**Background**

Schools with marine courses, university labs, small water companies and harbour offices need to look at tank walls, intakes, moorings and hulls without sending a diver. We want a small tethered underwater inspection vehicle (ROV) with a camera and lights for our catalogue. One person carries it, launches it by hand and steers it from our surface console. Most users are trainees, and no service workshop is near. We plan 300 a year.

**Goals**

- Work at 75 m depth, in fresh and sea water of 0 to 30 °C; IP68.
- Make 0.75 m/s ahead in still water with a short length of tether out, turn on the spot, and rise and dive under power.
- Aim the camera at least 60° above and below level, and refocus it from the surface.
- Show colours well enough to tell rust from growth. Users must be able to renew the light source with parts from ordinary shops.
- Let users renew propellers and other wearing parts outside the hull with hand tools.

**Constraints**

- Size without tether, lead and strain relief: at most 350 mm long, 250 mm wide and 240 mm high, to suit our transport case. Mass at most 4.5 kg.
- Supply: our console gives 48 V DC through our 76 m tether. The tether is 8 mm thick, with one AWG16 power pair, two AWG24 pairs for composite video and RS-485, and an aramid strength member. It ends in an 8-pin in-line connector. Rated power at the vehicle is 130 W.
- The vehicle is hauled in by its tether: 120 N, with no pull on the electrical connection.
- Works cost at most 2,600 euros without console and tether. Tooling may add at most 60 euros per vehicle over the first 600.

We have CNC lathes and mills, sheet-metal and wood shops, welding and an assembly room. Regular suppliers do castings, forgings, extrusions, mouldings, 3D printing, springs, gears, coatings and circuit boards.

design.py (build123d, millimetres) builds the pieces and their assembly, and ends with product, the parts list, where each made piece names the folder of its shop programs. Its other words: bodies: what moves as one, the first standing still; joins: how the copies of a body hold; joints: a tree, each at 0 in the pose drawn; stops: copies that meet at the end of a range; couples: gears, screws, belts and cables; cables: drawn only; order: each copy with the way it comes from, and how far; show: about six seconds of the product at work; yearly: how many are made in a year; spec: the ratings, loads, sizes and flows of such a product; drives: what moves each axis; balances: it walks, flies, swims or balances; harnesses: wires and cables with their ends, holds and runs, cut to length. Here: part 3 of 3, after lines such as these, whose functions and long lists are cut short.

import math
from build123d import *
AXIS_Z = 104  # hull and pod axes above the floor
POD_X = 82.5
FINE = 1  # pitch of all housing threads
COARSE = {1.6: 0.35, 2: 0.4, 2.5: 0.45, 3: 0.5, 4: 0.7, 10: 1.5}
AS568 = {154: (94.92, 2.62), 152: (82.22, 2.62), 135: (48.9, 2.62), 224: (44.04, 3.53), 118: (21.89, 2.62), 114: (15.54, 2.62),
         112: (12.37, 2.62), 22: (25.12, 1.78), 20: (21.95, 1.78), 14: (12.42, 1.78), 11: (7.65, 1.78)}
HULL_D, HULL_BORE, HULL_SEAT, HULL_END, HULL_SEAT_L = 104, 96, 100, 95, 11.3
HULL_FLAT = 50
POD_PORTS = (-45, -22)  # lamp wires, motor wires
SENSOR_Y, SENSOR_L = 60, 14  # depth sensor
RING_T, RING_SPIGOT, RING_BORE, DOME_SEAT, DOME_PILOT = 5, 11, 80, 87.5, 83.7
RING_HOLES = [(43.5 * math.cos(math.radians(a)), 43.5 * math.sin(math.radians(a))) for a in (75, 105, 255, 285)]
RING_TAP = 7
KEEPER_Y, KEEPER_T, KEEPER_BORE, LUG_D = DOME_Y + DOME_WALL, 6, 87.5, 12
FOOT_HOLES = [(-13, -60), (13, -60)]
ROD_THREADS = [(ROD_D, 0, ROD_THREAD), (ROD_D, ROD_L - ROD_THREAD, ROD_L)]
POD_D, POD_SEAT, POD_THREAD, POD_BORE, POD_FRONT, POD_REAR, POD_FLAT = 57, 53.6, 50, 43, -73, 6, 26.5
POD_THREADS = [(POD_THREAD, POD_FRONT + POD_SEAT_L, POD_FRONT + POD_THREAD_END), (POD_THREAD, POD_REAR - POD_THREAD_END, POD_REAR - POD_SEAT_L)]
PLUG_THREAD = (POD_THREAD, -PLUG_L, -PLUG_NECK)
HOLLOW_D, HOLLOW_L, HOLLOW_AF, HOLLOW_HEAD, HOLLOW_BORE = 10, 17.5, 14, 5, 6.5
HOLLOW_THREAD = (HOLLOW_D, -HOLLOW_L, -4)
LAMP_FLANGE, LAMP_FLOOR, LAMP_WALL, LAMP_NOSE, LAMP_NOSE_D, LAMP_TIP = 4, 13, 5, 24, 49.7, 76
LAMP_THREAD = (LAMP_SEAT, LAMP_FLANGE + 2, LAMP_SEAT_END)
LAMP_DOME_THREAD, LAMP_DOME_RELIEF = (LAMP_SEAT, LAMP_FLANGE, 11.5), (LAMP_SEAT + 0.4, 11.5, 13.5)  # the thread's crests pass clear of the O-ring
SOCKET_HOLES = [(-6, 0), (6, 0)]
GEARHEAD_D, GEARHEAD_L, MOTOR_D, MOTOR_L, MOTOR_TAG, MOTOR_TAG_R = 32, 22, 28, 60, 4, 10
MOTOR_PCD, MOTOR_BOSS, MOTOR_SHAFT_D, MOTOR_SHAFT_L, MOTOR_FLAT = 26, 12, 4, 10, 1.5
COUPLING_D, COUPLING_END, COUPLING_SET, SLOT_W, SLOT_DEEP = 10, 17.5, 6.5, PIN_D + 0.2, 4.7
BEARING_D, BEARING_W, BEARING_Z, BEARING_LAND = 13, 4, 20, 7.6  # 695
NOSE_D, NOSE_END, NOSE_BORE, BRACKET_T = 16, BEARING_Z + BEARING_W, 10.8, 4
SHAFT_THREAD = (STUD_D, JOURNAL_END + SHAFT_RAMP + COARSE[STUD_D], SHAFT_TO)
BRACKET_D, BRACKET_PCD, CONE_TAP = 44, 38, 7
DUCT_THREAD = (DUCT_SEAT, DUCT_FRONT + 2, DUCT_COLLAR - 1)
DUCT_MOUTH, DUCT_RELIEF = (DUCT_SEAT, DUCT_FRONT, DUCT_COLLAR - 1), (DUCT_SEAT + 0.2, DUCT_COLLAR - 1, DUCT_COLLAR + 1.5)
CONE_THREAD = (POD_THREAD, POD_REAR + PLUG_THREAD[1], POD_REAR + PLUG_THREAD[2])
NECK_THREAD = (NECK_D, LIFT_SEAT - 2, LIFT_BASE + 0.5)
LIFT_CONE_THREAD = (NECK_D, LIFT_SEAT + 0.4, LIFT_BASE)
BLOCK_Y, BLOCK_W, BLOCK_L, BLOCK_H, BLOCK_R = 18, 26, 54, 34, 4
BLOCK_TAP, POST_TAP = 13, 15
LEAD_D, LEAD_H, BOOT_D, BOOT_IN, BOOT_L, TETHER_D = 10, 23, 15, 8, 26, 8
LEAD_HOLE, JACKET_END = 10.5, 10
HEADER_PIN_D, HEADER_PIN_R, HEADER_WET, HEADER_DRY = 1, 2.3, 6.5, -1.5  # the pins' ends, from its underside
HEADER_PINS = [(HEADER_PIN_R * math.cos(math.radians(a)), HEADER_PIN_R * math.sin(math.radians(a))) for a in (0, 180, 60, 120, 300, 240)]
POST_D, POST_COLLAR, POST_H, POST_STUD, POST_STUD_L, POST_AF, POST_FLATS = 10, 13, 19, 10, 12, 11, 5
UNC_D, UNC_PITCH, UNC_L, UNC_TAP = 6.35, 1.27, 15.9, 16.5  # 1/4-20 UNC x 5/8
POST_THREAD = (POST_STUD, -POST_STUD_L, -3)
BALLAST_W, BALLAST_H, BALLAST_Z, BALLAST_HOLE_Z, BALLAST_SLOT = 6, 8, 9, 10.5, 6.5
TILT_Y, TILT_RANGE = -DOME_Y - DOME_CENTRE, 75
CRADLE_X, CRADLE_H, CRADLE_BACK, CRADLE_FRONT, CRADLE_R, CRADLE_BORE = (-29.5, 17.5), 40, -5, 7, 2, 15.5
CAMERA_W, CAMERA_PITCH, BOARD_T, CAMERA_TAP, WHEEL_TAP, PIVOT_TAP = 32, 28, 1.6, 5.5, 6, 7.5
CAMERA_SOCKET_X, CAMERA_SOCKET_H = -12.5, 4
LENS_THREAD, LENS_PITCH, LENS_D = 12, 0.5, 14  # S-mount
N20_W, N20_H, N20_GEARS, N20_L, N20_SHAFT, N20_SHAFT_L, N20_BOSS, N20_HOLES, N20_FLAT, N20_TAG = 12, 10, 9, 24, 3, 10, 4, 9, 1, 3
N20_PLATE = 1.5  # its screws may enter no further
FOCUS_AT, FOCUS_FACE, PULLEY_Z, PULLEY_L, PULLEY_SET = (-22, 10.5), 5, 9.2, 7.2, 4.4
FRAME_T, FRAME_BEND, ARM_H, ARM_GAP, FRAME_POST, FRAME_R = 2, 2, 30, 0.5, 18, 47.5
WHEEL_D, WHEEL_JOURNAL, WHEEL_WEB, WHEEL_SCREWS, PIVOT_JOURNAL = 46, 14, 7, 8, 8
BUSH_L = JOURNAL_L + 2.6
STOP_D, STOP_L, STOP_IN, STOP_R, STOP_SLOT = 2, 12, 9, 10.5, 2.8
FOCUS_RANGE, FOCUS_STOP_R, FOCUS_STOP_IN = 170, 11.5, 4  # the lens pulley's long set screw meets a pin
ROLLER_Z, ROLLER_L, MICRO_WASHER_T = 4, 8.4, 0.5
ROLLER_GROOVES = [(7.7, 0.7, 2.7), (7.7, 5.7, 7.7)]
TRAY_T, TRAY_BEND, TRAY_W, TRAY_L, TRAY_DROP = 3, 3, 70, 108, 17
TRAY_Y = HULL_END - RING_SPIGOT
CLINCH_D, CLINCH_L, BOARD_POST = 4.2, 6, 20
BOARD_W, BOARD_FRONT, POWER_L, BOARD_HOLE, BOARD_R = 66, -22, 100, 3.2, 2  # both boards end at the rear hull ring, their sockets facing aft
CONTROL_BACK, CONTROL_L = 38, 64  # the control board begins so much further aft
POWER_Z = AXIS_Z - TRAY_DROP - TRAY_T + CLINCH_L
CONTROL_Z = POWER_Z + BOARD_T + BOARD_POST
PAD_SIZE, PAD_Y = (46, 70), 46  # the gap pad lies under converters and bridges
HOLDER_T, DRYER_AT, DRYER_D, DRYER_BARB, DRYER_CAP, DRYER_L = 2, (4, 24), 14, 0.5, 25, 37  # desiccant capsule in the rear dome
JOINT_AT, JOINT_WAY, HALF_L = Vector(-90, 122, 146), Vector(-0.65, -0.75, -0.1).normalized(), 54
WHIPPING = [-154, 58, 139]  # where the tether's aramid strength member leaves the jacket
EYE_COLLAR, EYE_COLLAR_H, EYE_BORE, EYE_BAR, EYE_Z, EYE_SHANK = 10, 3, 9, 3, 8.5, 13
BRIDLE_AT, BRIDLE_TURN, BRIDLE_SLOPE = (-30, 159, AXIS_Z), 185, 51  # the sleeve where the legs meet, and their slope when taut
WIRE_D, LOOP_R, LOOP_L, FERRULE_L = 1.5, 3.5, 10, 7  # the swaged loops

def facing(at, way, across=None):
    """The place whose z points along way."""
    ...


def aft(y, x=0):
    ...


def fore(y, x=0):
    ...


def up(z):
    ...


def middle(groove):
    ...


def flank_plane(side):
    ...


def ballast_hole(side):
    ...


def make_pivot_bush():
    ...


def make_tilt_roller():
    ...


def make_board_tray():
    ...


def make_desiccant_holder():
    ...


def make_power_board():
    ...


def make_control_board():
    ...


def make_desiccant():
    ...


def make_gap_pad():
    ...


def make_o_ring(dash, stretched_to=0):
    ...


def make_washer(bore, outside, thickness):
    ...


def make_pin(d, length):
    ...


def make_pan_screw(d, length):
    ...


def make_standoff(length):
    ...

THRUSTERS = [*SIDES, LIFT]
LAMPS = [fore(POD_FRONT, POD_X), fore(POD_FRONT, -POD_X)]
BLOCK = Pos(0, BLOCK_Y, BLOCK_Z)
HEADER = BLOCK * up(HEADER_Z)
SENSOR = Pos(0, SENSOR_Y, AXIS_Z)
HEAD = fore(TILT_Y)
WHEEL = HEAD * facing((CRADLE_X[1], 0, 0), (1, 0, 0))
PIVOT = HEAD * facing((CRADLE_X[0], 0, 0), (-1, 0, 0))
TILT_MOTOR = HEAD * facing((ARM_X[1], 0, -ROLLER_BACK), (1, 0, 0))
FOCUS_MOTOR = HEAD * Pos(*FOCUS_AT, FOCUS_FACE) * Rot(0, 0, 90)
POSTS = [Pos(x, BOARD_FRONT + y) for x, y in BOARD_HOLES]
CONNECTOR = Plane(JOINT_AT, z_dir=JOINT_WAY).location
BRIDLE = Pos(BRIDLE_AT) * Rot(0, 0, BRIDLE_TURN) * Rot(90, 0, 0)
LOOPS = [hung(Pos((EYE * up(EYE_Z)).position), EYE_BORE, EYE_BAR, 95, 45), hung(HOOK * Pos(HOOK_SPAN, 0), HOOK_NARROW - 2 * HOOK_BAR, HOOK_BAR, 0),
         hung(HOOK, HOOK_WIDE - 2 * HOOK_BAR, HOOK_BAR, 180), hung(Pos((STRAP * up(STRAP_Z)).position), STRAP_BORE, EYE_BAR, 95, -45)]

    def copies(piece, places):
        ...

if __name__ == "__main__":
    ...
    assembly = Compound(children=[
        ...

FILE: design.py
        *copies(make_pin(STOP_D, STOP_L), [WHEEL * Pos(STOP_R, 0, -STOP_IN), HEAD * Pos(0, -FOCUS_STOP_R, CRADLE_FRONT - FOCUS_STOP_IN)]),  # Stop pin
        PIVOT * make_pivot_bush(),  # Pivot bush-1
        PIVOT * up(BUSH_L) * make_pan_screw(3, 12),  # Pivot screw-1
        TILT_MOTOR * up(ROLLER_Z) * make_tilt_roller(),  # Tilt roller-1
        *copies(make_o_ring(11), [TILT_MOTOR * up(ROLLER_Z) * middle(g) for g in ROLLER_GROOVES]),  # Tilt tyre

        Pos(0, TRAY_Y, AXIS_Z) * make_board_tray(),  # Board tray-1
        *copies(make_pan_screw(3, 8), [fore(TRAY_Y - (HOLDER_T if y > 0 else TRAY_T)) * Pos(x, y) for x, y in RING_HOLES]),  # Tray screw
        *copies(make_washer(3, CLINCH_D, CLINCH_L), [p * up(POWER_Z - CLINCH_L) for p in POSTS]),  # Clinch standoff
        Pos(0, BOARD_FRONT + PAD_Y, POWER_Z) * make_gap_pad(),  # Gap pad-1
        Pos(0, BOARD_FRONT, POWER_Z) * make_power_board(),  # Power board-1
        *copies(make_standoff(BOARD_POST), [p * up(POWER_Z + BOARD_T) for p in POSTS[2:]]),  # Board standoff
        Pos(0, BOARD_FRONT + CONTROL_BACK, CONTROL_Z) * make_control_board(),  # Control board-1
        *copies(make_pan_screw(3, 6), [p * up(CONTROL_Z + BOARD_T) for p in POSTS[2:]] + [p * up(POWER_Z + BOARD_T) for p in POSTS[:2]]),  # Board screw
        aft(TRAY_Y - HOLDER_T) * make_desiccant_holder(),  # Desiccant holder-1
        aft(TRAY_Y) * Pos(*DRYER_AT) * make_desiccant(),  # Desiccant-1
    ])


def made(name, material, finish, *threads):
    entry = {"folder": name.lower().replace(" ", "_"), "material": material, "finish": finish}
    return {name: entry | ({"threads": list(threads)} if threads else {})}


def unit(name, sold_as, material, finish, grams, *threads, **more):
    entry = {"bought": sold_as, "material": material, "finish": finish, "grams": grams, **more}
    return {name: entry | ({"threads": list(threads)} if threads else {})}


def stainless(name, size):
    return {name: {"bought": size, "material": STAINLESS, "finish": "stainless steel"}}


def o_ring(name, dash, material="rubber NBR", finish="black rubber"):
    return {name: {"bought": "ORING {}x{}".format(*AS568[dash]), "material": material, "finish": finish}}


def point(place, *at):
    return [round(v, 3) for v in (place * Pos(*at)).position]


def thread(male, d, start, end, pitch=None, place=Location()):
    return {"male": male, "d": d, "pitch": pitch or COARSE.get(d, FINE), "from": point(place, 0, 0, start), "to": point(place, 0, 0, end)}


def holes(d, start, end, places, pitch=None):
    return [thread(False, d, start, end, pitch, p if isinstance(p, Location) else Pos(*p)) for p in places]


def some(name, *numbers):
    return [f"{name}-{n}" for n in numbers]


def put(names, way, travel):
    return {"put": [names] if isinstance(names, str) else names, "from": way, "travel": travel}


def in_place(name, how):
    return {"put": [name], "in_place": how}


def group(name, first, *steps):
    return {"group": name, "steps": [{"put": [first] if isinstance(first, str) else first}, *steps]}


ALLOY, SHEET, STAINLESS, BRASS, ACETAL = "aluminium 6061-T6", "aluminium 5052-H32", "stainless steel 316", "brass C360", "acetal (POM)"
BLACK = "black anodised"
GEARMOTOR = "brushed planetary gear motor 32 mm, 24 V 1 A, 3.7:1, 3300 rpm, 0.045 N m"
MICRO_MOTOR = "micro metal gear motor N20, 12 V, 30 rpm"
INLINE = "underwater in-line connector, 8 pins, 300 V 10 A, with screw sleeve"
PORT, STARBOARD, AFT, FORE, UP, DOWN = [1, 0, 0], [-1, 0, 0], [0, 1, 0], [0, -1, 0], [0, 0, 1], [0, 0, -1]
SHAFTS = {1: ("port", AFT, FORE, STARBOARD, UP), 2: ("starboard", AFT, FORE, STARBOARD, UP), 3: ("vertical", UP, DOWN, PORT, AFT)}  # name; outward, inward, along the pin, along the set screw


def ring_steps(n, out, back):
    return [f"Hull ring-{n}", put(f"Key pin-{n}", back, 10), put(some("Ring dowel", 2 * n - 1, 2 * n), out, 10), put(f"Hull O-ring-{n}", back, 20)]


def motor_steps(n, bracket):
    _, out, _, _, across = SHAFTS[n]
    return [[f"Gearmotor-{n}", f"Gearmotor shaft-{n}"], put(f"Coupling-{n}", out, 20), put(f"Coupling screw-{n}", across, 20), put(bracket, out, 30),
            put(some("Motor screw", *range(4 * n - 3, 4 * n + 1)), out, 35)]


def shaft_steps(n):
    name, out, _, pin, _ = SHAFTS[n]
    beside = [-v for v in pin]
    return [group(f"{name} shaft", f"Propeller shaft-{n}", put(f"Drive pin-{n}", pin, 15), put(f"E-clip-{n}", beside, 10),
                  put([f"Bearing inner ring-{n}", f"Bearing outer ring-{n}"], out, 45), put(f"E-clip-{n + 3}", beside, 12)),
            put(f"@{name} shaft", out, 25)]


def cartridge_steps(n):
    name, out, back, _, _ = SHAFTS[n]
    return [group(f"{name} cartridge", f"Cartridge core-{n}", put(f"Cartridge sleeve-{n}", out, 20), put(f"Lip seal-{n}", back, 10), put(f"Cartridge O-ring-{n}", back, 10)),
            put(f"@{name} cartridge", out, 40), in_place(f"Cartridge oil-{n}", "poured"), put(f"Lip seal-{n + 3}", out, 25)]


def side_thruster_steps(n):
    name = SHAFTS[n][0]
    return [group(f"{name} thruster", *motor_steps(n, f"Side bracket-{n}"), *shaft_steps(n), put(f"Side cone-{n}", AFT, 70),
                  put(some("Bracket screw", *range(4 * n - 3, 4 * n + 1)), FORE, 80), put(f"Pod O-ring-{n + 2}", FORE, 75), *cartridge_steps(n)),
            put(f"@{name} thruster", AFT, 90)]


def lamp_steps(n):
    name = SHAFTS[n][0]
    return [group(f"{name} lamp", f"Lamp mount-{n}", put(f"Pod O-ring-{n}", AFT, 20), put(f"Lamp O-ring-{n}", FORE, 15)), put(f"@{name} lamp", FORE, 40),
            put(f"Lamp socket-{n}", FORE, 20), put(f"Reflector-{n}", FORE, 20), put(some("Socket screw", 2 * n - 1, 2 * n), FORE, 35), put(f"Bulb-{n}", FORE, 30), put(f"Lamp dome-{n}", FORE, 60)]


def propeller_steps(n):
    name, out, back, _, _ = SHAFTS[n]
    return [put(f"Seal washer-{n}", out, 20), put(f"Propeller nut-{n}", out, 20),
            group(f"{name} propeller", f"{name.title()} propeller-1", put(f"Hub insert-{n}", back, 12)), put(f"@{name} propeller", out, 20)]


def rope_end(n, sense):
    """Where a rope leaves or enters the ferrule of its loop."""
    return ["hull", point(LOOPS[n - 1], LOOP_L + FERRULE_L - 1, 0, 0), list(sense * LOOPS[n - 1].x_axis.direction)]


def sleeve_end(along, across):
    """Where a rope lies in the bridle's sleeve."""
    return ["hull", point(BRIDLE, along, across * WIRE_D / 2, 0), list(BRIDLE.x_axis.direction)]


def socket(board, ref, **more):
    return {"board": f"{board} board-1", "ref": ref, **more}


def rear_socket(board, ref, **more):
    """Its lead hangs out through the rear hull ring, and is plugged from aft before the dome goes on."""
    return socket(board, ref, after="@electronics", **more)


def taped(angle, y):
    """A hold on the hull's bore, so many degrees from the top toward port."""
    return {"by": "tape", "on": "Hull tube-1", "at": point(Pos(0, y, AXIS_Z) * Rot(0, angle, 0), 0, 0, HULL_BORE / 2 - 1.8), "along": AFT}


def motor_tags(n, by="solder"):
    return {"on": f"Gearmotor-{n}", "by": by, "at": point(THRUSTERS[n - 1], 0, 0, -MOTOR_L - MOTOR_TAG), "out": SHAFTS[n][2], "row": SHAFTS[n][4], "pitch": 2 * MOTOR_TAG_R}


def motor_wires(net):
    return [[f"{net}_A", "board.1", "motor.1", "AWG22 silicone red", 1], [f"{net}_B", "board.2", "motor.2", "AWG22 silicone black", 1]]


def lamp_wires(net, start, end, last_pin=2):
    return [[f"{net}_FUSED", f"{start}.1", f"{end}.1", "AWG22 PTFE white", 1.7], [f"{net}_LAMP", f"{start}.{last_pin}", f"{end}.2", "AWG22 PTFE blue", 1.7]]


def twisted(*via):
    return {"via": list(via), "cover": "twisted"}


def pod_harnesses(n, side, net, motor_loop, lamp_loop):
    """Both leads are threaded through the open pod. The motor is plugged through the nose once the thruster is screwed in;
    the lamp mount is screwed on round the loose lamp lead, whose plugs are then joined in front and pushed back through its slot."""
    name = SHAFTS[n][0].title()
    plug = {"fitted_in_place": True, "keyed": "red housings to port, green to starboard"}
    inline = {"by": "JST SM 2", "at": [side * POD_X, -75.5, AXIS_Z + 6.5], "row": AFT}

    def led(*points):
        return [[side * x, y, z] for x, y, z in points]

    return [{"name": f"{name} motor", "after": f"Hollow screw-{2 * n}",
             "ends": {"motor": motor_tags(n, "flag 2.8") | {"after": f"@{name.lower()} thruster"}, "board": rear_socket("Power", f"J{2 * n}", **plug)},
             "holds": {"wall": taped(side * 70, 5), "rear": taped(side * 76, 55)},
             "runs": [twisted("motor", 145, *led((78, -76, 98), (70, -68, 94), (68.5, -50, 94), (65, -32, 101), (60, POD_PORTS[1], AXIS_Z), (41, POD_PORTS[1], AXIS_Z), (33, -16, 110), (40, -6, 118)), "wall"),
                      twisted("wall", 52, "rear", *motor_loop, "board")],
             "wires": motor_wires(net)},
            {"name": f"{name} lamp lead", "after": f"Hollow screw-{2 * n}",
             "ends": {"lamp": inline | {"out": [-side, 0, 0], "fitted_in_place": True, "mates": f"{name} lamp.lead", "after": f"Lamp socket-{n}"}, "board": rear_socket("Power", f"J{n + 4}", **plug)},
             "holds": {"wall": taped(side * 50, -15), "rear": taped(side * 58, 55)},
             "runs": [twisted("lamp", 145, *led((66, -70, 112), (72, -58, 119), (76, -42, 121), (70, -34, 116), (65, -41, 107), (59, POD_PORTS[0], AXIS_Z), (41, POD_PORTS[0], AXIS_Z), (32, -41, 112), (33, -29, 129)), "wall"),
                      twisted("wall", 72, "rear", *lamp_loop, "board")],
             "wires": lamp_wires(net, "board", "lamp", 3)},
            {"name": f"{name} lamp", "after": f"Lamp socket-{n}",
             "ends": {"socket": {"on": f"Lamp socket-{n}", "by": "lead", "at": point(LAMPS[n - 1], 0, 0, LAMP_FLOOR), "out": AFT, "row": UP, "pitch": 2},
                      "lead": inline | {"out": [side, 0, 0], "mates": f"{name} lamp lead.lamp"}},
             "runs": [["socket", 50, *led((84, -79, 101), (90, -74, 95), (99, -74, 98), (101, -75, 106)), "lead"]],
             "wires": lamp_wires(net, "lead", "socket")}]


def micro_tags(n, place, out, after):
    return {"on": f"Micro motor-{n}", "by": "solder", "at": point(place, 0, 0, -N20_L - N20_TAG), "out": out, "row": UP, "pitch": 8, "after": after}


def fine_wires(end, first_pin, amps, *leads):
    return [[net, f"board.{first_pin + k}", f"{end}.{k + 1}", f"AWG28 silicone {colour}", amps] for k, (net, colour) in enumerate(leads)]


LINK = ["+12V", "GND", "PORT_IN1", "PORT_IN2", "LIFT_IN1", "LIFT_IN2", "STBD_IN1", "STBD_IN2", "LAMP_PWM", "VOLTS", "PORT_AMPS", "LIFT_AMPS", "STBD_AMPS"]
# Outside the header the cores are insulated with PVC, to which the potting bonds; the tails inside the hull with PTFE.
TETHER_CORES = [("TETHER48", "power.1", "red AWG16", 3.1), ("GND", "power.2", "black AWG16", 3.1), ("VIDEO_P", "signals.1", "white AWG24", 0.02),
                ("VIDEO_N", "signals.2", "green AWG24", 0.02), ("DATA_A", "signals.3", "blue AWG24", 0.03), ("DATA_B", "signals.4", "orange AWG24", 0.03)]


def header_pins(z, out):
    return {"on": "Header-1", "by": "solder", "at": point(HEADER, 0, 0, z), "out": out, "pins": {str(k): point(HEADER, *pin, z) for k, pin in enumerate(HEADER_PINS, 1)}}


def tether_cable(kind, d, start, end):
    # the kind gives the size of the signal pairs; the power pair is AWG16
    return {"kind": kind, "d": d, "from": start, "to": end, "cores": [[net, str(k), str(k), size, amps] for k, (net, _, size, amps) in enumerate(TETHER_CORES, 1)]}


# 48 V: from the console through tether and lead to power board J1 and its 8 A fuse. The console's main switch is the stop: it cuts every drive.
#   76 m of AWG16 make a loop of 2.1 ohm, which passes 274 W at most. At the rated 130 W, 41 V and 3.1 A arrive;
#   with all three thrusters at their limit and the lamps on, 140 W and 3.4 A. U4, U5 and U6 stop under 30 V.
# 24 V, 5 A: converter U6, for bridges U1 and U3 (1.14 A limit each), which drive the port and starboard motors (1 A each) from J2 and J4.
# 24 V, 5 A: converter U5, for bridge U2 (1.14 A limit), which drives the vertical motor (1 A) from J3.
#   U11 to U13 report each motor's current over the board link; the processor stops a motor that stays above 1 A for 2 s.
# 12 V, 5 A: converter U4, for the lamps alone (1.7 A each); its current limit takes their inrush. Q1 and Q2 dim them on J5 and J6,
#   each behind a slow 2.5 A fuse (F2, F3) that guards the lead's 3 A contacts.
#   The processor lets them burn only while the depth sensor answers and shows at least 0.5 m more water than at switch-on.
# 12 V, 0.6 A: converter U7, for the gate driver, the current amplifiers (3.3 V from U9) and, over the board link, 0.3 A to the control board.
# Control board: J3 feeds the camera, and from bridges U7 and U8 the tilt and focus motors; J2 carries the video and RS-485 pairs.
#   The vehicle's ground stands up to 3.6 V above the console's: the transceiver works to 15 V, and the video is coupled by capacitors.
# 5 V and 3.3 V, 0.1 A: regulators U1 and U2 there, for video driver, processor, compass, accelerometer and the depth sensor on J4.
HARNESSES = [
    *pod_harnesses(1, 1, "PORT", [90, [38, 72, 112], [36, 88, 108], [32, 104, 104], [25, 100, 96]], [115, [35, 72, 124], [33, 88, 117], [22, 106, 104], [3, 106, 96]]),
    *pod_harnesses(2, -1, "STBD", [122, [-39, 72, 108], [-36, 88, 100], [-26, 100, 86], [0, 102, 82], [14, 100, 89]], [105, [-37, 72, 120], [-35, 88, 112], [-28, 108, 104], [-16, 104, 96]]),
    {"name": "Vertical motor", "after": "@vertical motor",
     "ends": {"motor": motor_tags(3), "board": rear_socket("Power", "J3", keyed="white housing")},
     "holds": {"wall": taped(92, 30)},
     "runs": [twisted("motor", 120, [6, -42, 65], [24, -34, 72], [41, -12, 92], "wall"), twisted("wall", 125, [40, 68, 101], [36, 88, 99], [26, 106, 94], [10, 102, 94], "board")],
     "wires": motor_wires("LIFT")},
    {"name": "Depth sensor", "after": "Sensor nut-1",
     "ends": {"sensor": {"on": "Depth sensor-1", "by": "lead", "at": point(SENSOR, 0, 0, HULL_FLAT - SENSOR_L), "out": DOWN, "row": PORT, "pitch": 1.2}, "board": rear_socket("Control", "J4", fitted_in_place=True)},
     "runs": [["sensor", 100, [4, 63, 129], [12, 78, 131], [13, 100, 131], [12, 110, 123], [11, 100, 116], "board"]],
     "wires": fine_wires("sensor", 1, 0.01, ("+3V3", "red"), ("GND", "black"), ("SCL", "green"), ("SDA", "white"))},
    {"name": "Camera head", "after": "Pivot screw-1",
     "ends": {"board": rear_socket("Control", "J3"), "tilt": micro_tags(1, TILT_MOTOR, STARBOARD, "Micro screw-1"), "focus": micro_tags(2, FOCUS_MOTOR, PORT, "Focus belt-1"),
              "camera": {"on": "Camera-1", "by": "PicoBlade 3", "at": point(HEAD, CAMERA_SOCKET_X, 0, CRADLE_BACK - BOARD_T - CAMERA_SOCKET_H), "out": AFT, "row": UP, "after": "Focus belt-1"}},
     "holds": {"wall": taped(-32, 20) | {"after": "@camera head"}, "frame": {"tie": "Camera frame-1", "at": [-13, -67.8, 128], "along": UP},
               "can": {"tie": "Micro motor-2", "at": [-15.9, -88, 116], "along": AFT, "after": "Focus belt-1"}},
     "runs": [["board", 125, [-21, 99, 116], [-20, 107, 122], [-19, 97, 131], [-21, 70, 136], "wall", 105, [-24, -50, 141], [-20, -68, 138], "frame",
               80, [-14, -70, 100], [-14, -77, 84], [-13, -85, 98], "camera"],
              ["frame", 78, [-15, -69, 104], [-15, -74, 90], [-15, -78, 110], "can", 32, [-14, -94, 115], [-11, -91, 111], [-13, -85, 111], "focus"],
              ["frame", 37, [-19, -71, 116], [-19, -76, 106], "tilt"]],
     "wires": [*fine_wires("camera", 1, 0.13, ("+12V", "red"), ("GND", "black"), ("VIDEO", "yellow")),
               *fine_wires("focus", 4, 0.05, ("FOCUS_A", "green"), ("FOCUS_B", "white")), *fine_wires("tilt", 6, 0.05, ("TILT_A", "blue"), ("TILT_B", "orange"))]},
    {"name": "Board link", "after": "Board screw-1",
     "ends": {"board": socket("Power", "J7"), "control": socket("Control", "J1")},
     "runs": [{"via": ["board", 45, [0, -13, 113], "control"], "cover": "bonded"}],
     "wires": fine_wires("control", 1, 0.3, *zip(LINK, ("red", "black", "brown", "orange", "yellow", "green", "blue", "violet", "grey", "white", "brown", "orange", "yellow")))},
    {"name": "Header tails", "after": "Header-1",  # soldered to the header on the bench, and fed down through the block with it
     "ends": {"header": header_pins(HEADER_DRY, DOWN), "power": rear_socket("Power", "J1", fitted_in_place=True), "signals": rear_socket("Control", "J2", fitted_in_place=True)},
     "holds": {"fork": {"at": [0, 32, 130], "along": AFT}},
     "runs": [["header", 46, [0, BLOCK_Y, 143], "fork", 115, [14, 52, 131], [20, 86, 130], [21, 107, 124], [24, 100, 116], "signals"],
              twisted("fork", 130, [-18, 52, 129], [-28, 86, 123], [-27, 108, 112], [-25, 102, 97], "power")],
     "wires": [[net, f"header.{k}", pin, f"{size} PTFE", amps] for k, (net, pin, size, amps) in enumerate(TETHER_CORES, 1)]},
    {"name": "Tether lead", "after": "Lead boot-1",  # soldered to the header in the open well, and potted there
     "ends": {"plug": {"on": "Lead plug-1", "by": "mould", "at": point(CONNECTOR, 0, 0, -HALF_L), "out": list(-JOINT_WAY)},
              "jacket": {"on": "Termination block-1", "by": "strip", "at": point(BLOCK, 0, JACKET_END, LEAD_H), "along": FORE},
              "header": header_pins(HEADER_WET, AFT)},
     "holds": {"boot": {"by": "Lead boot-1", "at": point(BLOCK, 0, BLOCK_L / 2, LEAD_H), "along": AFT}},
     "runs": [["plug", 188, [-36, 181, 157], [-15, 174, 165], [-2, 146, 174], [0, 103, 177], "boot"],
              ["boot", BLOCK_L / 2 - JACKET_END, "jacket", JACKET_END - 0.8, "header"]],
     "cables": [tether_cable("6x0.2 black neoprene flex cable, three twisted pairs", LEAD_D, "plug", "jacket")],
     "wires": [[net, f"jacket.{k}", f"header.{k}", size, amps] for k, (net, _, size, amps) in enumerate(TETHER_CORES, 1)]},
    {"name": "Tether",
     "ends": {"socket": {"on": "Tether socket-1", "by": "mould", "at": point(CONNECTOR, 0, 0, HALF_L), "out": list(JOINT_WAY)},
              "console": {"by": "open", "at": [-427, -82, 325], "out": [-0.05, -0.75, -0.65]}},
     "holds": {name: {"at": at, "along": [-0.82, -0.57, rise]} for name, at, rise in (("whipping", WHIPPING, 0), ("whipped", [-189, 35, 141], 0.1), ("jacket", [-371, -107, 195], 0.3))},
     "runs": [["socket", 37.5, "whipping"], {"via": ["whipping", 42, "whipped"], "cover": "orange tape"}, ["whipped", 238, "jacket"],
              {"via": ["jacket", 186, [-400, -130, 215], [-420, -133, 260], "console"], "cover": "yellow sleeve"}],
     "cables": [tether_cable("6x0.2 black flex cable, three twisted pairs, 4 kN aramid strength member", TETHER_D, "socket", "console")]},
]

product = {
    "name": "Tethered underwater inspection ROV",
    "yearly": 300,
    "pieces": {
        **made("Hull tube", ALLOY, BLACK),
        **made("Hull ring", ALLOY, BLACK, *holes(3, -RING_SPIGOT, RING_TAP - RING_SPIGOT, RING_HOLES)),
        **made("Main dome", "acrylic", "clear"),
        **made("Retaining ring", ALLOY, BLACK, *holes(4, KEEPER_T, 0, FOOT_HOLES)),
        **made("Tie rod", STAINLESS, "stainless steel", *[thread(True, *t) for t in ROD_THREADS]),
        **made("Pod tube", ALLOY, BLACK, *[thread(False, *t) for t in POD_THREADS], *holes(HOLLOW_D, POD_FLAT, POD_BORE / 2 - 1, [facing((0, 0, y), PORT) for y in POD_PORTS], FINE)),
        **made("Pod spacer", ALLOY, BLACK),
        **made("Hollow screw", STAINLESS, "stainless steel", thread(True, *HOLLOW_THREAD, FINE)),
        **made("Saddle washer", ALLOY, "aluminium"),
        **made("Lamp mount", ALLOY, "clear anodised aluminium", thread(True, *PLUG_THREAD), thread(True, *LAMP_THREAD), *holes(2.5, LAMP_FLOOR, LAMP_FLOOR - LAMP_WALL, SOCKET_HOLES)),
        **made("Reflector", "aluminium 1050-H14", "polished aluminium"),
        **made("Lamp dome", "PC", "#c4d6de translucent plastic", thread(False, *LAMP_DOME_THREAD)),
        **made("Side cone", ALLOY, BLACK, thread(True, *CONE_THREAD), thread(True, *DUCT_THREAD), *holes(3, BRACKET_T, BRACKET_T + CONE_TAP, PolarLocations(BRACKET_PCD / 2, 4))),
        **made("Side bracket", ALLOY, "aluminium"),
        **made("Duct", "ASA", "black plastic", thread(False, *DUCT_MOUTH)),
        **made("Duct guard", SHEET, BLACK),
        **made("Vertical bracket", ALLOY, "aluminium", thread(True, *NECK_THREAD)),
        **made("Thruster saddle", ALLOY, "aluminium"),
        **made("Vertical spacer", ALLOY, BLACK),
        **made("Vertical cone", ALLOY, BLACK, thread(False, *LIFT_CONE_THREAD)),
        **made("Coupling", BRASS, "brass", *holes(3, COUPLING_D / 2, MOTOR_FLAT, [facing((0, 0, COUPLING_SET), AFT)])),
        **made("Propeller shaft", STAINLESS, "stainless steel", thread(True, *SHAFT_THREAD)),
        **made("Cartridge sleeve", "acrylic", "clear"),
        **made("Cartridge core", BRASS, "brass"),
        **made("Port propeller", "PA12", "black plastic"),
        **made("Starboard propeller", "PA12", "black plastic"),
        **made("Vertical propeller", "PA12", "black plastic"),
        **made("Termination block", ALLOY, BLACK, thread(False, HOLLOW_D, 0, BLOCK_TAP, FINE), *holes(POST_STUD, BLOCK_H, BLOCK_H - POST_TAP, [(0, -BLOCK_Y)])),
        **made("Lead boot", "rubber CR", "black rubber"),
        **made("Float post", STAINLESS, "stainless steel", thread(True, *POST_THREAD), thread(False, UNC_D, POST_H, POST_H - UNC_TAP, UNC_PITCH)),
        **made("Float", "foam", "#f0e41e plastic"),  # rigid closed-cell polyurethane of 190 kg/m3, 160 g
        **made("Guard", "acrylic", "#e6ebe0 translucent plastic"),
        **made("Wash guard", SHEET, BLACK),
        **made("Skid", SHEET, BLACK),
        **made("Ballast bar", BRASS, "brass", *holes(4, 0, -BALLAST_W, [ballast_hole(1), ballast_hole(-1)])),
        **made("Camera frame", SHEET, BLACK),
        **made("Camera cradle", ACETAL, "black plastic", *holes(2, CRADLE_BACK, CRADLE_BACK + CAMERA_TAP, GridLocations(CAMERA_PITCH, CAMERA_PITCH, 2, 2)),
               *holes(3, 0, -PIVOT_TAP, [facing((CRADLE_X[0], 0, 0), STARBOARD)]), *holes(2.5, 0, -WHEEL_TAP, [facing((CRADLE_X[1], y * WHEEL_SCREWS / 2, 0), PORT) for y in (1, -1)])),
        **made("Tilt wheel", ACETAL, "black plastic"),
        **made("Pivot bush", ACETAL, "black plastic"),
        **made("Tilt roller", BRASS, "brass", *holes(2, 4.8, N20_FLAT, [facing((0, 0, ROLLER_L / 2), AFT)])),
        **made("Lens pulley", ALLOY, BLACK, *holes(2, 10, LENS_D / 2, [facing((0, 0, PULLEY_SET), AFT)])),
        **made("Focus pulley", BRASS, "brass", *holes(2, 4.5, N20_FLAT, [facing((0, 0, PULLEY_SET), AFT)])),
        **made("Board tray", SHEET, "aluminium"),
        **made("Desiccant holder", ACETAL, "black plastic"),
        **made("Power board", "FR4", "green"),
        **made("Control board", "FR4", "green"),

        **unit("Gearmotor", GEARMOTOR, "steel", "zinc steel", 165, *holes(3, 0, -5, PolarLocations(MOTOR_PCD / 2, 4, 45))),
        **unit("Gearmotor shaft", GEARMOTOR, "steel", "steel", 1.7),
        **unit("Micro motor", MICRO_MOTOR, "steel", "zinc steel", 8.5, *holes(1.6, 0, -N20_PLATE, GridLocations(N20_HOLES, 0, 2, 1))),
        **unit("Micro motor shaft", MICRO_MOTOR, "steel", "steel", 1.5),
        **unit("Camera", "colour board camera 32 x 32, composite video, 12 V 1.5 W", "FR4", "black plastic", 12, thread(False, LENS_THREAD, CRADLE_FRONT - CRADLE_BACK, 2, LENS_PITCH)),
        **unit("Lens", "S-mount lens M12 x 0.5, 2.9 mm, 90 degrees", "glass", "black plastic", 5, thread(True, LENS_THREAD, 0, 8.5, LENS_PITCH)),
        **unit("Lamp socket", "G4 ceramic lamp socket with leads, 24 V 5 A", "ceramic", "white plastic", 5),
        **unit("Bulb", "halogen capsule bulb G4, 12 V 20 W", "glass", "clear", 2),
        **unit("Depth sensor", "pressure sensor 14 bar absolute, I2C, 3.3 V, M10 x 1", STAINLESS, "stainless steel", 24, thread(True, HOLLOW_D, -2, -SENSOR_L, FINE)),
        **unit("Desiccant", "push-in capsule of indicating silica gel", "HDPE", "#dceaf4 plastic", 7),
        **unit("Gap pad", "self-adhesive thermal gap pad 3 W/m K, 46 x 70 x 3.5, pressed to 3", "rubber", "grey rubber", 20),
        **unit("Lead plug", INLINE, "neoprene over brass", "black rubber", 30, thread(True, 14, 0, 10)),
        **unit("Tether socket", INLINE, "neoprene over brass", "black rubber", 35, thread(False, 14, 0, 11)),
        **unit("Header", "hermetic glass-to-metal feed-through header 12 x 3, 6 solid pins, 250 V 8 A, 100 bar", STAINLESS, "stainless steel", 2.5),
        **unit("Potting", "two-part polyurethane potting resin for underwater cables", "polyurethane resin", "black plastic", 7),
        **unit("Strain eye", "collar eye bolt M4 x 13, working load 400 N", STAINLESS, "stainless steel", 5, thread(True, 4, 0, -EYE_SHANK)),
        **unit("Eye strap", "forged eye strap, 3 mm bow, holes 26 apart, working load 900 N", STAINLESS, "stainless steel", 3.7),
        **unit("Bridle sleeve", "oval swage sleeve for two 1.5 mm ropes", STAINLESS, "blackened steel", 0.8),
        **unit("Rope loop", "eye of 1.5 mm rope with its swaged ferrule", STAINLESS, "blackened steel", 1.2),
        **unit("Snap hook", "snap hook DIN 5299 C 40 x 4, working load 450 N", STAINLESS, "blackened steel", 9),
        **unit("Lip seal", "spring-energised rotary pressure seal 5 x 9 x 3, 20 bar at 1 m/s, for soft shafts", "PTFE", "black plastic", 0.2, flexible=True),  # both lips of a cartridge face the sea
        **unit("Cartridge oil", "food-grade white oil, 0.35 ml", "oil", "clear", 0.3),
        **unit("Seal washer", "nylon washer 5.3 x 10 x 1.5", "PA6", "white plastic", 0.1),
        **unit("Stop pin", "grooved pin ISO 8740 2 x 12", "stainless steel 303", "stainless steel", 0.3),
        **unit("Micro washer", "flat washer 1.7 x 4 x 0.5", STAINLESS, "stainless steel", 0.04),
        "Hub insert": {"bought": "INSERT M4x8"},
        **unit("Focus belt", "round belt: AS568-022 ring, stretched", "rubber NBR", "black rubber", 0.3),
        **unit("Float screw", "slotted truss head screw 1/4-20 x 5/8", STAINLESS, "stainless steel", 6, thread(True, UNC_D, 0, -UNC_L, UNC_PITCH)),
        **unit("Float washer", "flat washer 1/4 inch, 6.8 x 18 x 1.5", STAINLESS, "stainless steel", 2.6),
        **unit("Thumb screw", "fluted thumb screw M4 x 10, head 11 x 10", STAINLESS, "stainless steel", 8, thread(True, 4, 0, -10)),
        **unit("Camera standoff", "aluminium spacer post M3 x 18, male and female", "aluminium", "aluminium", 1.3, thread(True, 3, 0, -6), thread(False, 3, FRAME_POST, FRAME_POST - 6)),
        **unit("Board standoff", "aluminium spacer post M3 x 20, male and female", "aluminium", "aluminium", 1.4, thread(True, 3, 0, -6), thread(False, 3, BOARD_POST, BOARD_POST - 6)),
        "Bearing inner ring": {"bought": "BEARING 695"},
        "Bearing outer ring": {"bought": "BEARING 695"},
        "E-clip": {"bought": "DIN6799 3.2"},
        "Clinch standoff": {"bought": "STANDOFF M3x6"},
        "Skid washer": {"bought": "NYLON M4"},
        **stainless("Drive pin", "ISO2338 2x10"),
        **stainless("Saddle pin", "ISO2338 2x8"),
        **stainless("Key pin", "ISO2338 3x10"),
        **stainless("Ring dowel", "ISO2338 3x12"),
        **stainless("Acorn nut", "DIN1587 M4"),
        **stainless("Jam nut", "ISO4035 M4"),
        **stainless("Propeller nut", "ISO4032 M4"),
        **stainless("Sensor nut", "ISO4035 M10x1"),
        **stainless("Skid screw", "ISO7045 M4x10"),
        **stainless("Strap screw", "ISO7045 M4x12"),
        **stainless("Eye nut", "ISO10511 M4"),
        **stainless("Motor screw", "ISO10642 M3x8"),
        **stainless("Bracket screw", "ISO4762 M3x10"),
        **stainless("Coupling screw", "ISO4026 M3x3"),
        **stainless("Pulley screw", "ISO4026 M2x3"),
        **stainless("Socket screw", "ISO7045 M2.5x12"),
        **stainless("Wheel screw", "ISO7045 M2.5x12"),
        **stainless("Frame screw", "ISO7045 M3x6"),
        **stainless("Board screw", "ISO7045 M3x6"),
        **stainless("Tray screw", "ISO7045 M3x8"),
        **stainless("Pivot screw", "ISO7045 M3x12"),
        **stainless("Camera screw", "ISO7045 M2x6"),
        **stainless("Micro screw", "ISO7045 M1.6x4"),
        **stainless("Lens screw", "ISO4026 M2x6"),
        **o_ring("Hull O-ring", 154),
        **o_ring("Dome O-ring", 152),
        **o_ring("Pod O-ring", 135),
        **o_ring("Lamp O-ring", 224, "silicone", "#c8503c rubber"),
        **o_ring("Spacer O-ring", 112),
        **o_ring("Sensor O-ring", 112),
        **o_ring("Block O-ring", 114),
        **o_ring("Vertical spacer O-ring", 118),
        **o_ring("Vertical cone O-ring", 20),
        **o_ring("Cartridge O-ring", 14),
        **o_ring("Tilt tyre", 11),
    },
    "bodies": {
        "hull": ["Hull tube-1"],
        **{f"{name} rotor": [f"{name.title()} propeller-1", *some("E-clip", n, n + 3),
                             *[f"{piece}-{n}" for piece in ("Gearmotor shaft", "Coupling", "Coupling screw", "Propeller shaft", "Drive pin", "Bearing inner ring", "Seal washer", "Propeller nut", "Hub insert")]]
           for n, (name, *_) in SHAFTS.items()},
        "cradle": ["Camera cradle-1", "Camera-1", *some("Camera screw", 1, 2, 3, 4), "Micro motor-2", *some("Micro screw", 3, 4), "Focus belt-1", "Tilt wheel-1", *some("Wheel screw", 1, 2),
                   *some("Stop pin", 1, 2), *some("Micro washer", 3, 4), "Pivot bush-1", "Pivot screw-1"],
        "roller": ["Micro motor shaft-1", "Tilt roller-1", *some("Tilt tyre", 1, 2), "Pulley screw-1"],
        "focus pulley": ["Micro motor shaft-2", "Focus pulley-1", "Pulley screw-2"],
        "lens": ["Lens-1", "Lens pulley-1", "Lens screw-1"],
    },
    "joins": [
        # The hub inserts are knurled and heat-set, the lip seals have an oversize case, the cartridges grip by their O-rings and the bulbs by spring contacts
        # The cartridge sleeves are bonded with elastic polyurethane, 0.1 thick, which only keeps the oil in
        # Set screws, motor screws, hollow screws, the float post and the front acorn nuts are thread-locked
        *[join for n, (name, *_) in SHAFTS.items() for join in (
            [f"Drive pin-{n}", f"Propeller shaft-{n}", "press"], [f"Hub insert-{n}", f"{name.title()} propeller-1", "press"], [f"Cartridge core-{n}", f"Cartridge sleeve-{n}", "glue"],
            [f"Lip seal-{n}", f"Cartridge core-{n}", "press"], [f"Lip seal-{n + 3}", f"Cartridge core-{n}", "press"])],
        *[[f"Cartridge O-ring-{n}", cone, "press"] for n, cone in enumerate(("Side cone-1", "Side cone-2", "Vertical cone-1"), 1)],
        *[[f"Dome O-ring-{n}", f"{piece}-{n}", "press"] for n in (1, 2) for piece in ("Main dome", "Hull ring")],  # the domes push in by hand on their O-rings
        *[[standoff, "Board tray-1", "press"] for standoff in some("Clinch standoff", *range(1, 7))],
        *[[f"Bulb-{n}", f"Lamp socket-{n}", "press"] for n in (1, 2)],
        *[[pin, "Camera cradle-1", "press"] for pin in some("Stop pin", 1, 2)],  # held by their rolled grooves
        *[[pin, f"Hull ring-{n}", "press"] for n in (1, 2) for pin in (f"Key pin-{n}", *some("Ring dowel", 2 * n - 1, 2 * n))],
        ["Saddle pin-1", "Vertical bracket-1", "press"],
        ["Rope loop-1", "Strain eye-1", "linked"],
        ["Rope loop-4", "Eye strap-1", "linked"],
        *[[loop, "Snap hook-1", "linked"] for loop in some("Rope loop", 2, 3)],
        ["Header-1", "Termination block-1", "glue"],  # epoxy, cured and leak-tested before the pour
        ["Potting-1", "Termination block-1", "glue"],
        ["Guard-1", "Float-1", "glue"],
        *[[f"Wash guard-{n}", "Float-1", "glue"] for n in (1, 2)],
        *[[f"Duct guard-{n}", f"Duct-{n}", "glue"] for n in (1, 2)],
        ["Lead boot-1", "Termination block-1", "glue"],
        ["Desiccant-1", "Desiccant holder-1", "snap"],
        ["Gap pad-1", "Board tray-1", "glue"],
    ],

    "joints": [
        *[{"name": f"{name} propeller", "type": "hinge", "on": "hull", "moves": f"{name} rotor", "at": point(THRUSTERS[n - 1], 0, 0, BEARING_Z), "axis": out} for n, (name, out, *_) in SHAFTS.items()],
        {"name": "tilt", "type": "hinge", "on": "hull", "moves": "cradle", "at": point(HEAD, 0, 0, 0), "axis": STARBOARD, "range": [-TILT_RANGE, TILT_RANGE]},
        {"name": "tilt motor", "type": "hinge", "on": "hull", "moves": "roller", "at": point(TILT_MOTOR, 0, 0, 0), "axis": STARBOARD},
        {"name": "focus", "type": "screw", "on": "cradle", "moves": "lens", "at": point(HEAD, 0, 0, 0), "axis": FORE, "pitch": LENS_PITCH, "range": [-FOCUS_RANGE, FOCUS_RANGE]},
        {"name": "focus motor", "type": "hinge", "on": "cradle", "moves": "focus pulley", "at": point(FOCUS_MOTOR, 0, 0, 0), "axis": FORE},
    ],
    "stops": [*[{"joint": "tilt", "at": end, "between": ["Stop pin-1", "Camera frame-1"]} for end in (-TILT_RANGE, TILT_RANGE)],
              *[{"joint": "focus", "at": end, "between": ["Lens screw-1", "Stop pin-2"]} for end in (-FOCUS_RANGE, FOCUS_RANGE)]],
    "couples": [
        {"follows": "tilt motor", "drive": "tilt", "between": ["Tilt tyre-1", "Tilt wheel-1"], "friction": True},
        {"follows": "focus motor", "drive": "focus", "between": ["Focus pulley-1", "Lens pulley-1"], "belt": "Focus belt-1"},
    ],
    "drives": [
        *[{"joint": f"{name} propeller", "by": [f"Gearmotor-{n}", f"Gearmotor shaft-{n}"], "rated": 0.045, "peak": 0.052, "speed": 3300 * 6}
          for n, (name, *_) in SHAFTS.items()],  # the bridges' current limit sets the peak
        {"joint": "tilt", "by": ["Micro motor-1", "Micro motor shaft-1"], "rated": 0.06, "peak": 0.08, "speed": 42},  # the tyres slip above the peak
        {"joint": "focus", "by": ["Micro motor-2", "Micro motor shaft-2"], "rated": 0.01, "peak": 0.012, "speed": 68},  # the belt slips above the peak
    ],
    "balances": True,
    "order": [
        {"put": ["Hull tube-1"]},
        *[step for n, out, back in ((1, PORT, STARBOARD), (2, STARBOARD, PORT)) for step in (
            put(some("Spacer O-ring", 2 * n - 1, 2 * n), out, 10), put(some("Pod spacer", 2 * n - 1, 2 * n), out, 10), put(some("Spacer O-ring", 2 * n + 3, 2 * n + 4), out, 10),
            put(f"Pod tube-{n}", out, 20),
            {"put": some("Saddle washer", 2 * n - 1, 2 * n), "path": [[25 * back[0], 0, 0], [0, -100, 0]]},
            {"put": some("Hollow screw", 2 * n - 1, 2 * n), "path": [[35 * back[0], 0, 0], [0, -100, 0]]})],
        put("Sensor O-ring-1", UP, 10), put("Depth sensor-1", UP, 25),
        {"put": ["Saddle washer-6"], "path": [[0, 0, -25], [0, 60, 0]]},
        {"put": ["Sensor nut-1"], "path": [[0, 0, -25], [0, 60, 0]]},
        group("termination", "Termination block-1", put("Header-1", UP, 25), put("Lead boot-1", AFT, 20), in_place("Potting-1", "poured"), put("Float post-1", UP, 20), put("Block O-ring-1", DOWN, 10)),
        put("@termination", UP, 20),
        {"put": ["Saddle washer-5"], "path": [[0, 0, -25], [0, 100, 0]]},
        {"put": ["Hollow screw-5"], "path": [[0, 0, -35], [0, 100, 0]]},
        put("Lead plug-1", UP, 80),  # it comes moulded on the lead, with the termination block
        group("vertical motor", *motor_steps(3, "Vertical bracket-1"), put("Saddle pin-1", UP, 30), put("Thruster saddle-1", UP, 30)),
        {"put": ["@vertical motor"], "path": [[0, 0, -16], [0, -80, 0]]},
        *shaft_steps(3),
        put("Vertical spacer O-ring-1", UP, 55), put("Vertical spacer-1", UP, 55), put("Vertical cone O-ring-1", UP, 55), put("Vertical cone-1", UP, 55),
        *cartridge_steps(3),
        *side_thruster_steps(1), *side_thruster_steps(2),
        *lamp_steps(1), *lamp_steps(2),
        group("camera head", "Camera frame-1",
              {"put": ["Micro motor-1", "Micro motor shaft-1"], "path": [[-12, 0, 0], [0, 0, 60]]}, put(some("Micro washer", 1, 2), PORT, 15), put(some("Micro screw", 1, 2), PORT, 15),
              put("Tilt roller-1", PORT, 15), put("Pulley screw-1", FORE, 50), put("Tilt tyre-1", PORT, 15), put("Tilt tyre-2", PORT, 15),
              group("cradle", "Camera cradle-1", put("Stop pin-2", FORE, 10), put("Camera-1", AFT, 20), put(some("Camera screw", 1, 2, 3, 4), AFT, 15),
                    put(["Micro motor-2", "Micro motor shaft-2"], AFT, 30), put(some("Micro washer", 3, 4), FORE, 15), put(some("Micro screw", 3, 4), FORE, 15),
                    put("Lens-1", FORE, 20),
                    put(["Lens pulley-1", "Focus pulley-1"], FORE, 15), put("Pulley screw-2", STARBOARD, 15), put("Lens screw-1", UP, 20), put("Focus belt-1", FORE, 15)),
              {"put": ["@cradle"], "path": [[0, -50, 0]]},
              put("Stop pin-1", PORT, 10), put("Tilt wheel-1", PORT, 20), put(some("Wheel screw", 1, 2), PORT, 20), put("Pivot bush-1", STARBOARD, 10), put("Pivot screw-1", STARBOARD, 15),
              group("front ring", *ring_steps(1, FORE, AFT), put(some("Camera standoff", 1, 2, 3, 4), AFT, 15)),
              put("@front ring", FORE, 80), put(some("Frame screw", 1, 2, 3, 4), AFT, 15)),
        put("@camera head", FORE, 50),
        group("electronics", "Board tray-1", put(some("Clinch standoff", *range(1, 7)), DOWN, 40), put("Gap pad-1", UP, 15), put("Power board-1", UP, 15),
              put(some("Board standoff", 1, 2, 3, 4) + some("Board screw", 5, 6), UP, 15), put("Control board-1", UP, 15), put(some("Board screw", 1, 2, 3, 4), UP, 15),
              group("rear ring", *ring_steps(2, AFT, FORE), put("Desiccant holder-1", FORE, 10), put(some("Tray screw", 1, 2), FORE, 15)),
              put("@rear ring", AFT, 60), put(some("Tray screw", 3, 4), FORE, 110)),
        put("@electronics", AFT, 120), put("Desiccant-1", AFT, 30),
        put("Dome O-ring-1", FORE, 40), put("Main dome-1", FORE, 50),
        put("Dome O-ring-2", AFT, 20), put("Main dome-2", AFT, 50),
        group("anchor", "Retaining ring-2", put("Strain eye-1", AFT, 20), put("Eye nut-1", FORE, 15)),
        put("Retaining ring-1", FORE, 50), put("@anchor", AFT, 50), put(some("Tie rod", 1, 2, 3), FORE, 240),
        put(some("Acorn nut", 1, 2, 3), FORE, 40), put(some("Jam nut", 1, 2, 3), AFT, 40), put(some("Acorn nut", 4, 5, 6), AFT, 40),
        *propeller_steps(1), *propeller_steps(2), *propeller_steps(3),
        *[step for n in (1, 2) for step in (
            group(f"{SHAFTS[n][0]} duct", f"Duct-{n}", put(f"Duct guard-{n}", AFT, 10)), put(f"@{SHAFTS[n][0]} duct", AFT, 70))],
        put("Skid-1", DOWN, 40), put(some("Skid washer", 1, 2), FORE, 15), put(some("Skid screw", 1, 2), FORE, 15),
        put(some("Skid washer", 3, 4), AFT, 15), put("Eye strap-1", AFT, 15), put(some("Strap screw", 1, 2), AFT, 20),
        put(some("Ballast bar", 1, 2), DOWN, 25), put(some("Thumb screw", 1, 2), list(flank_plane(1).z_dir), 15), put(some("Thumb screw", 3, 4), list(flank_plane(-1).z_dir), 15),
        group("float", "Float-1", put("Guard-1", UP, 10), put("Wash guard-1", PORT, 25), put("Wash guard-2", STARBOARD, 25)), put("@float", UP, 80), put("Float washer-1", UP, 15), put("Float screw-1", UP, 25),
        put("Tether socket-1", list(JOINT_WAY), 15),
        put("Snap hook-1", DOWN, 15), *[in_place(loop, "threaded") for loop in some("Rope loop", 1, 2, 3, 4)], put("Bridle sleeve-1", AFT, 15),
    ],
    "harnesses": HARNESSES,
    # The bridle's legs; the upper one runs on through the sleeve to the snap hook. Then the tail of the tether's strength member, from the hook to the whipping
    "cables": [*[{"d": WIRE_D, "finish": "blackened steel", "through": [rope_end(n, 1), ["hull", [-12, 154, AXIS_Z + side * 17], [-0.5, 0.35, -0.8 * side]], sleeve_end(1, side)]}
                 for n, side in ((1, 1), (4, -1))],
               {"d": WIRE_D, "finish": "blackened steel", "through": [sleeve_end(FERRULE_L - 1, 1), rope_end(2, -1)]},
               {"d": WIRE_D, "finish": "black plastic", "through": [rope_end(3, 1), ["hull", WHIPPING, [-0.55, -0.75, 0.35]]]}],
    "show": [
        {"move": {"vertical propeller": -1080}, "seconds": 1, "steady": True},
        {"light": True, "seconds": 0.4},
        {"move": {"port propeller": -1080, "starboard propeller": 1080, "tilt": -TILT_RANGE}, "seconds": 1.5, "steady": True},
        {"move": {"port propeller": -2160, "starboard propeller": 0, "tilt": TILT_RANGE, "focus": 150}, "seconds": 1.8, "steady": True},
        {"move": {"vertical propeller": 0, "tilt": 0, "focus": 0}, "seconds": 1.3},
    ],
    "spec": {"grams": 3800, "volts": 48, "watts": 130, "ip": 68,
             "loads": [{"on": anchor, "newtons": 120, "way": point(Rot(slope, 0, 0), *AFT)} for anchor, slope in (("Strain eye-1", -BRIDLE_SLOPE), ("Eye strap-1", BRIDLE_SLOPE))]},
}
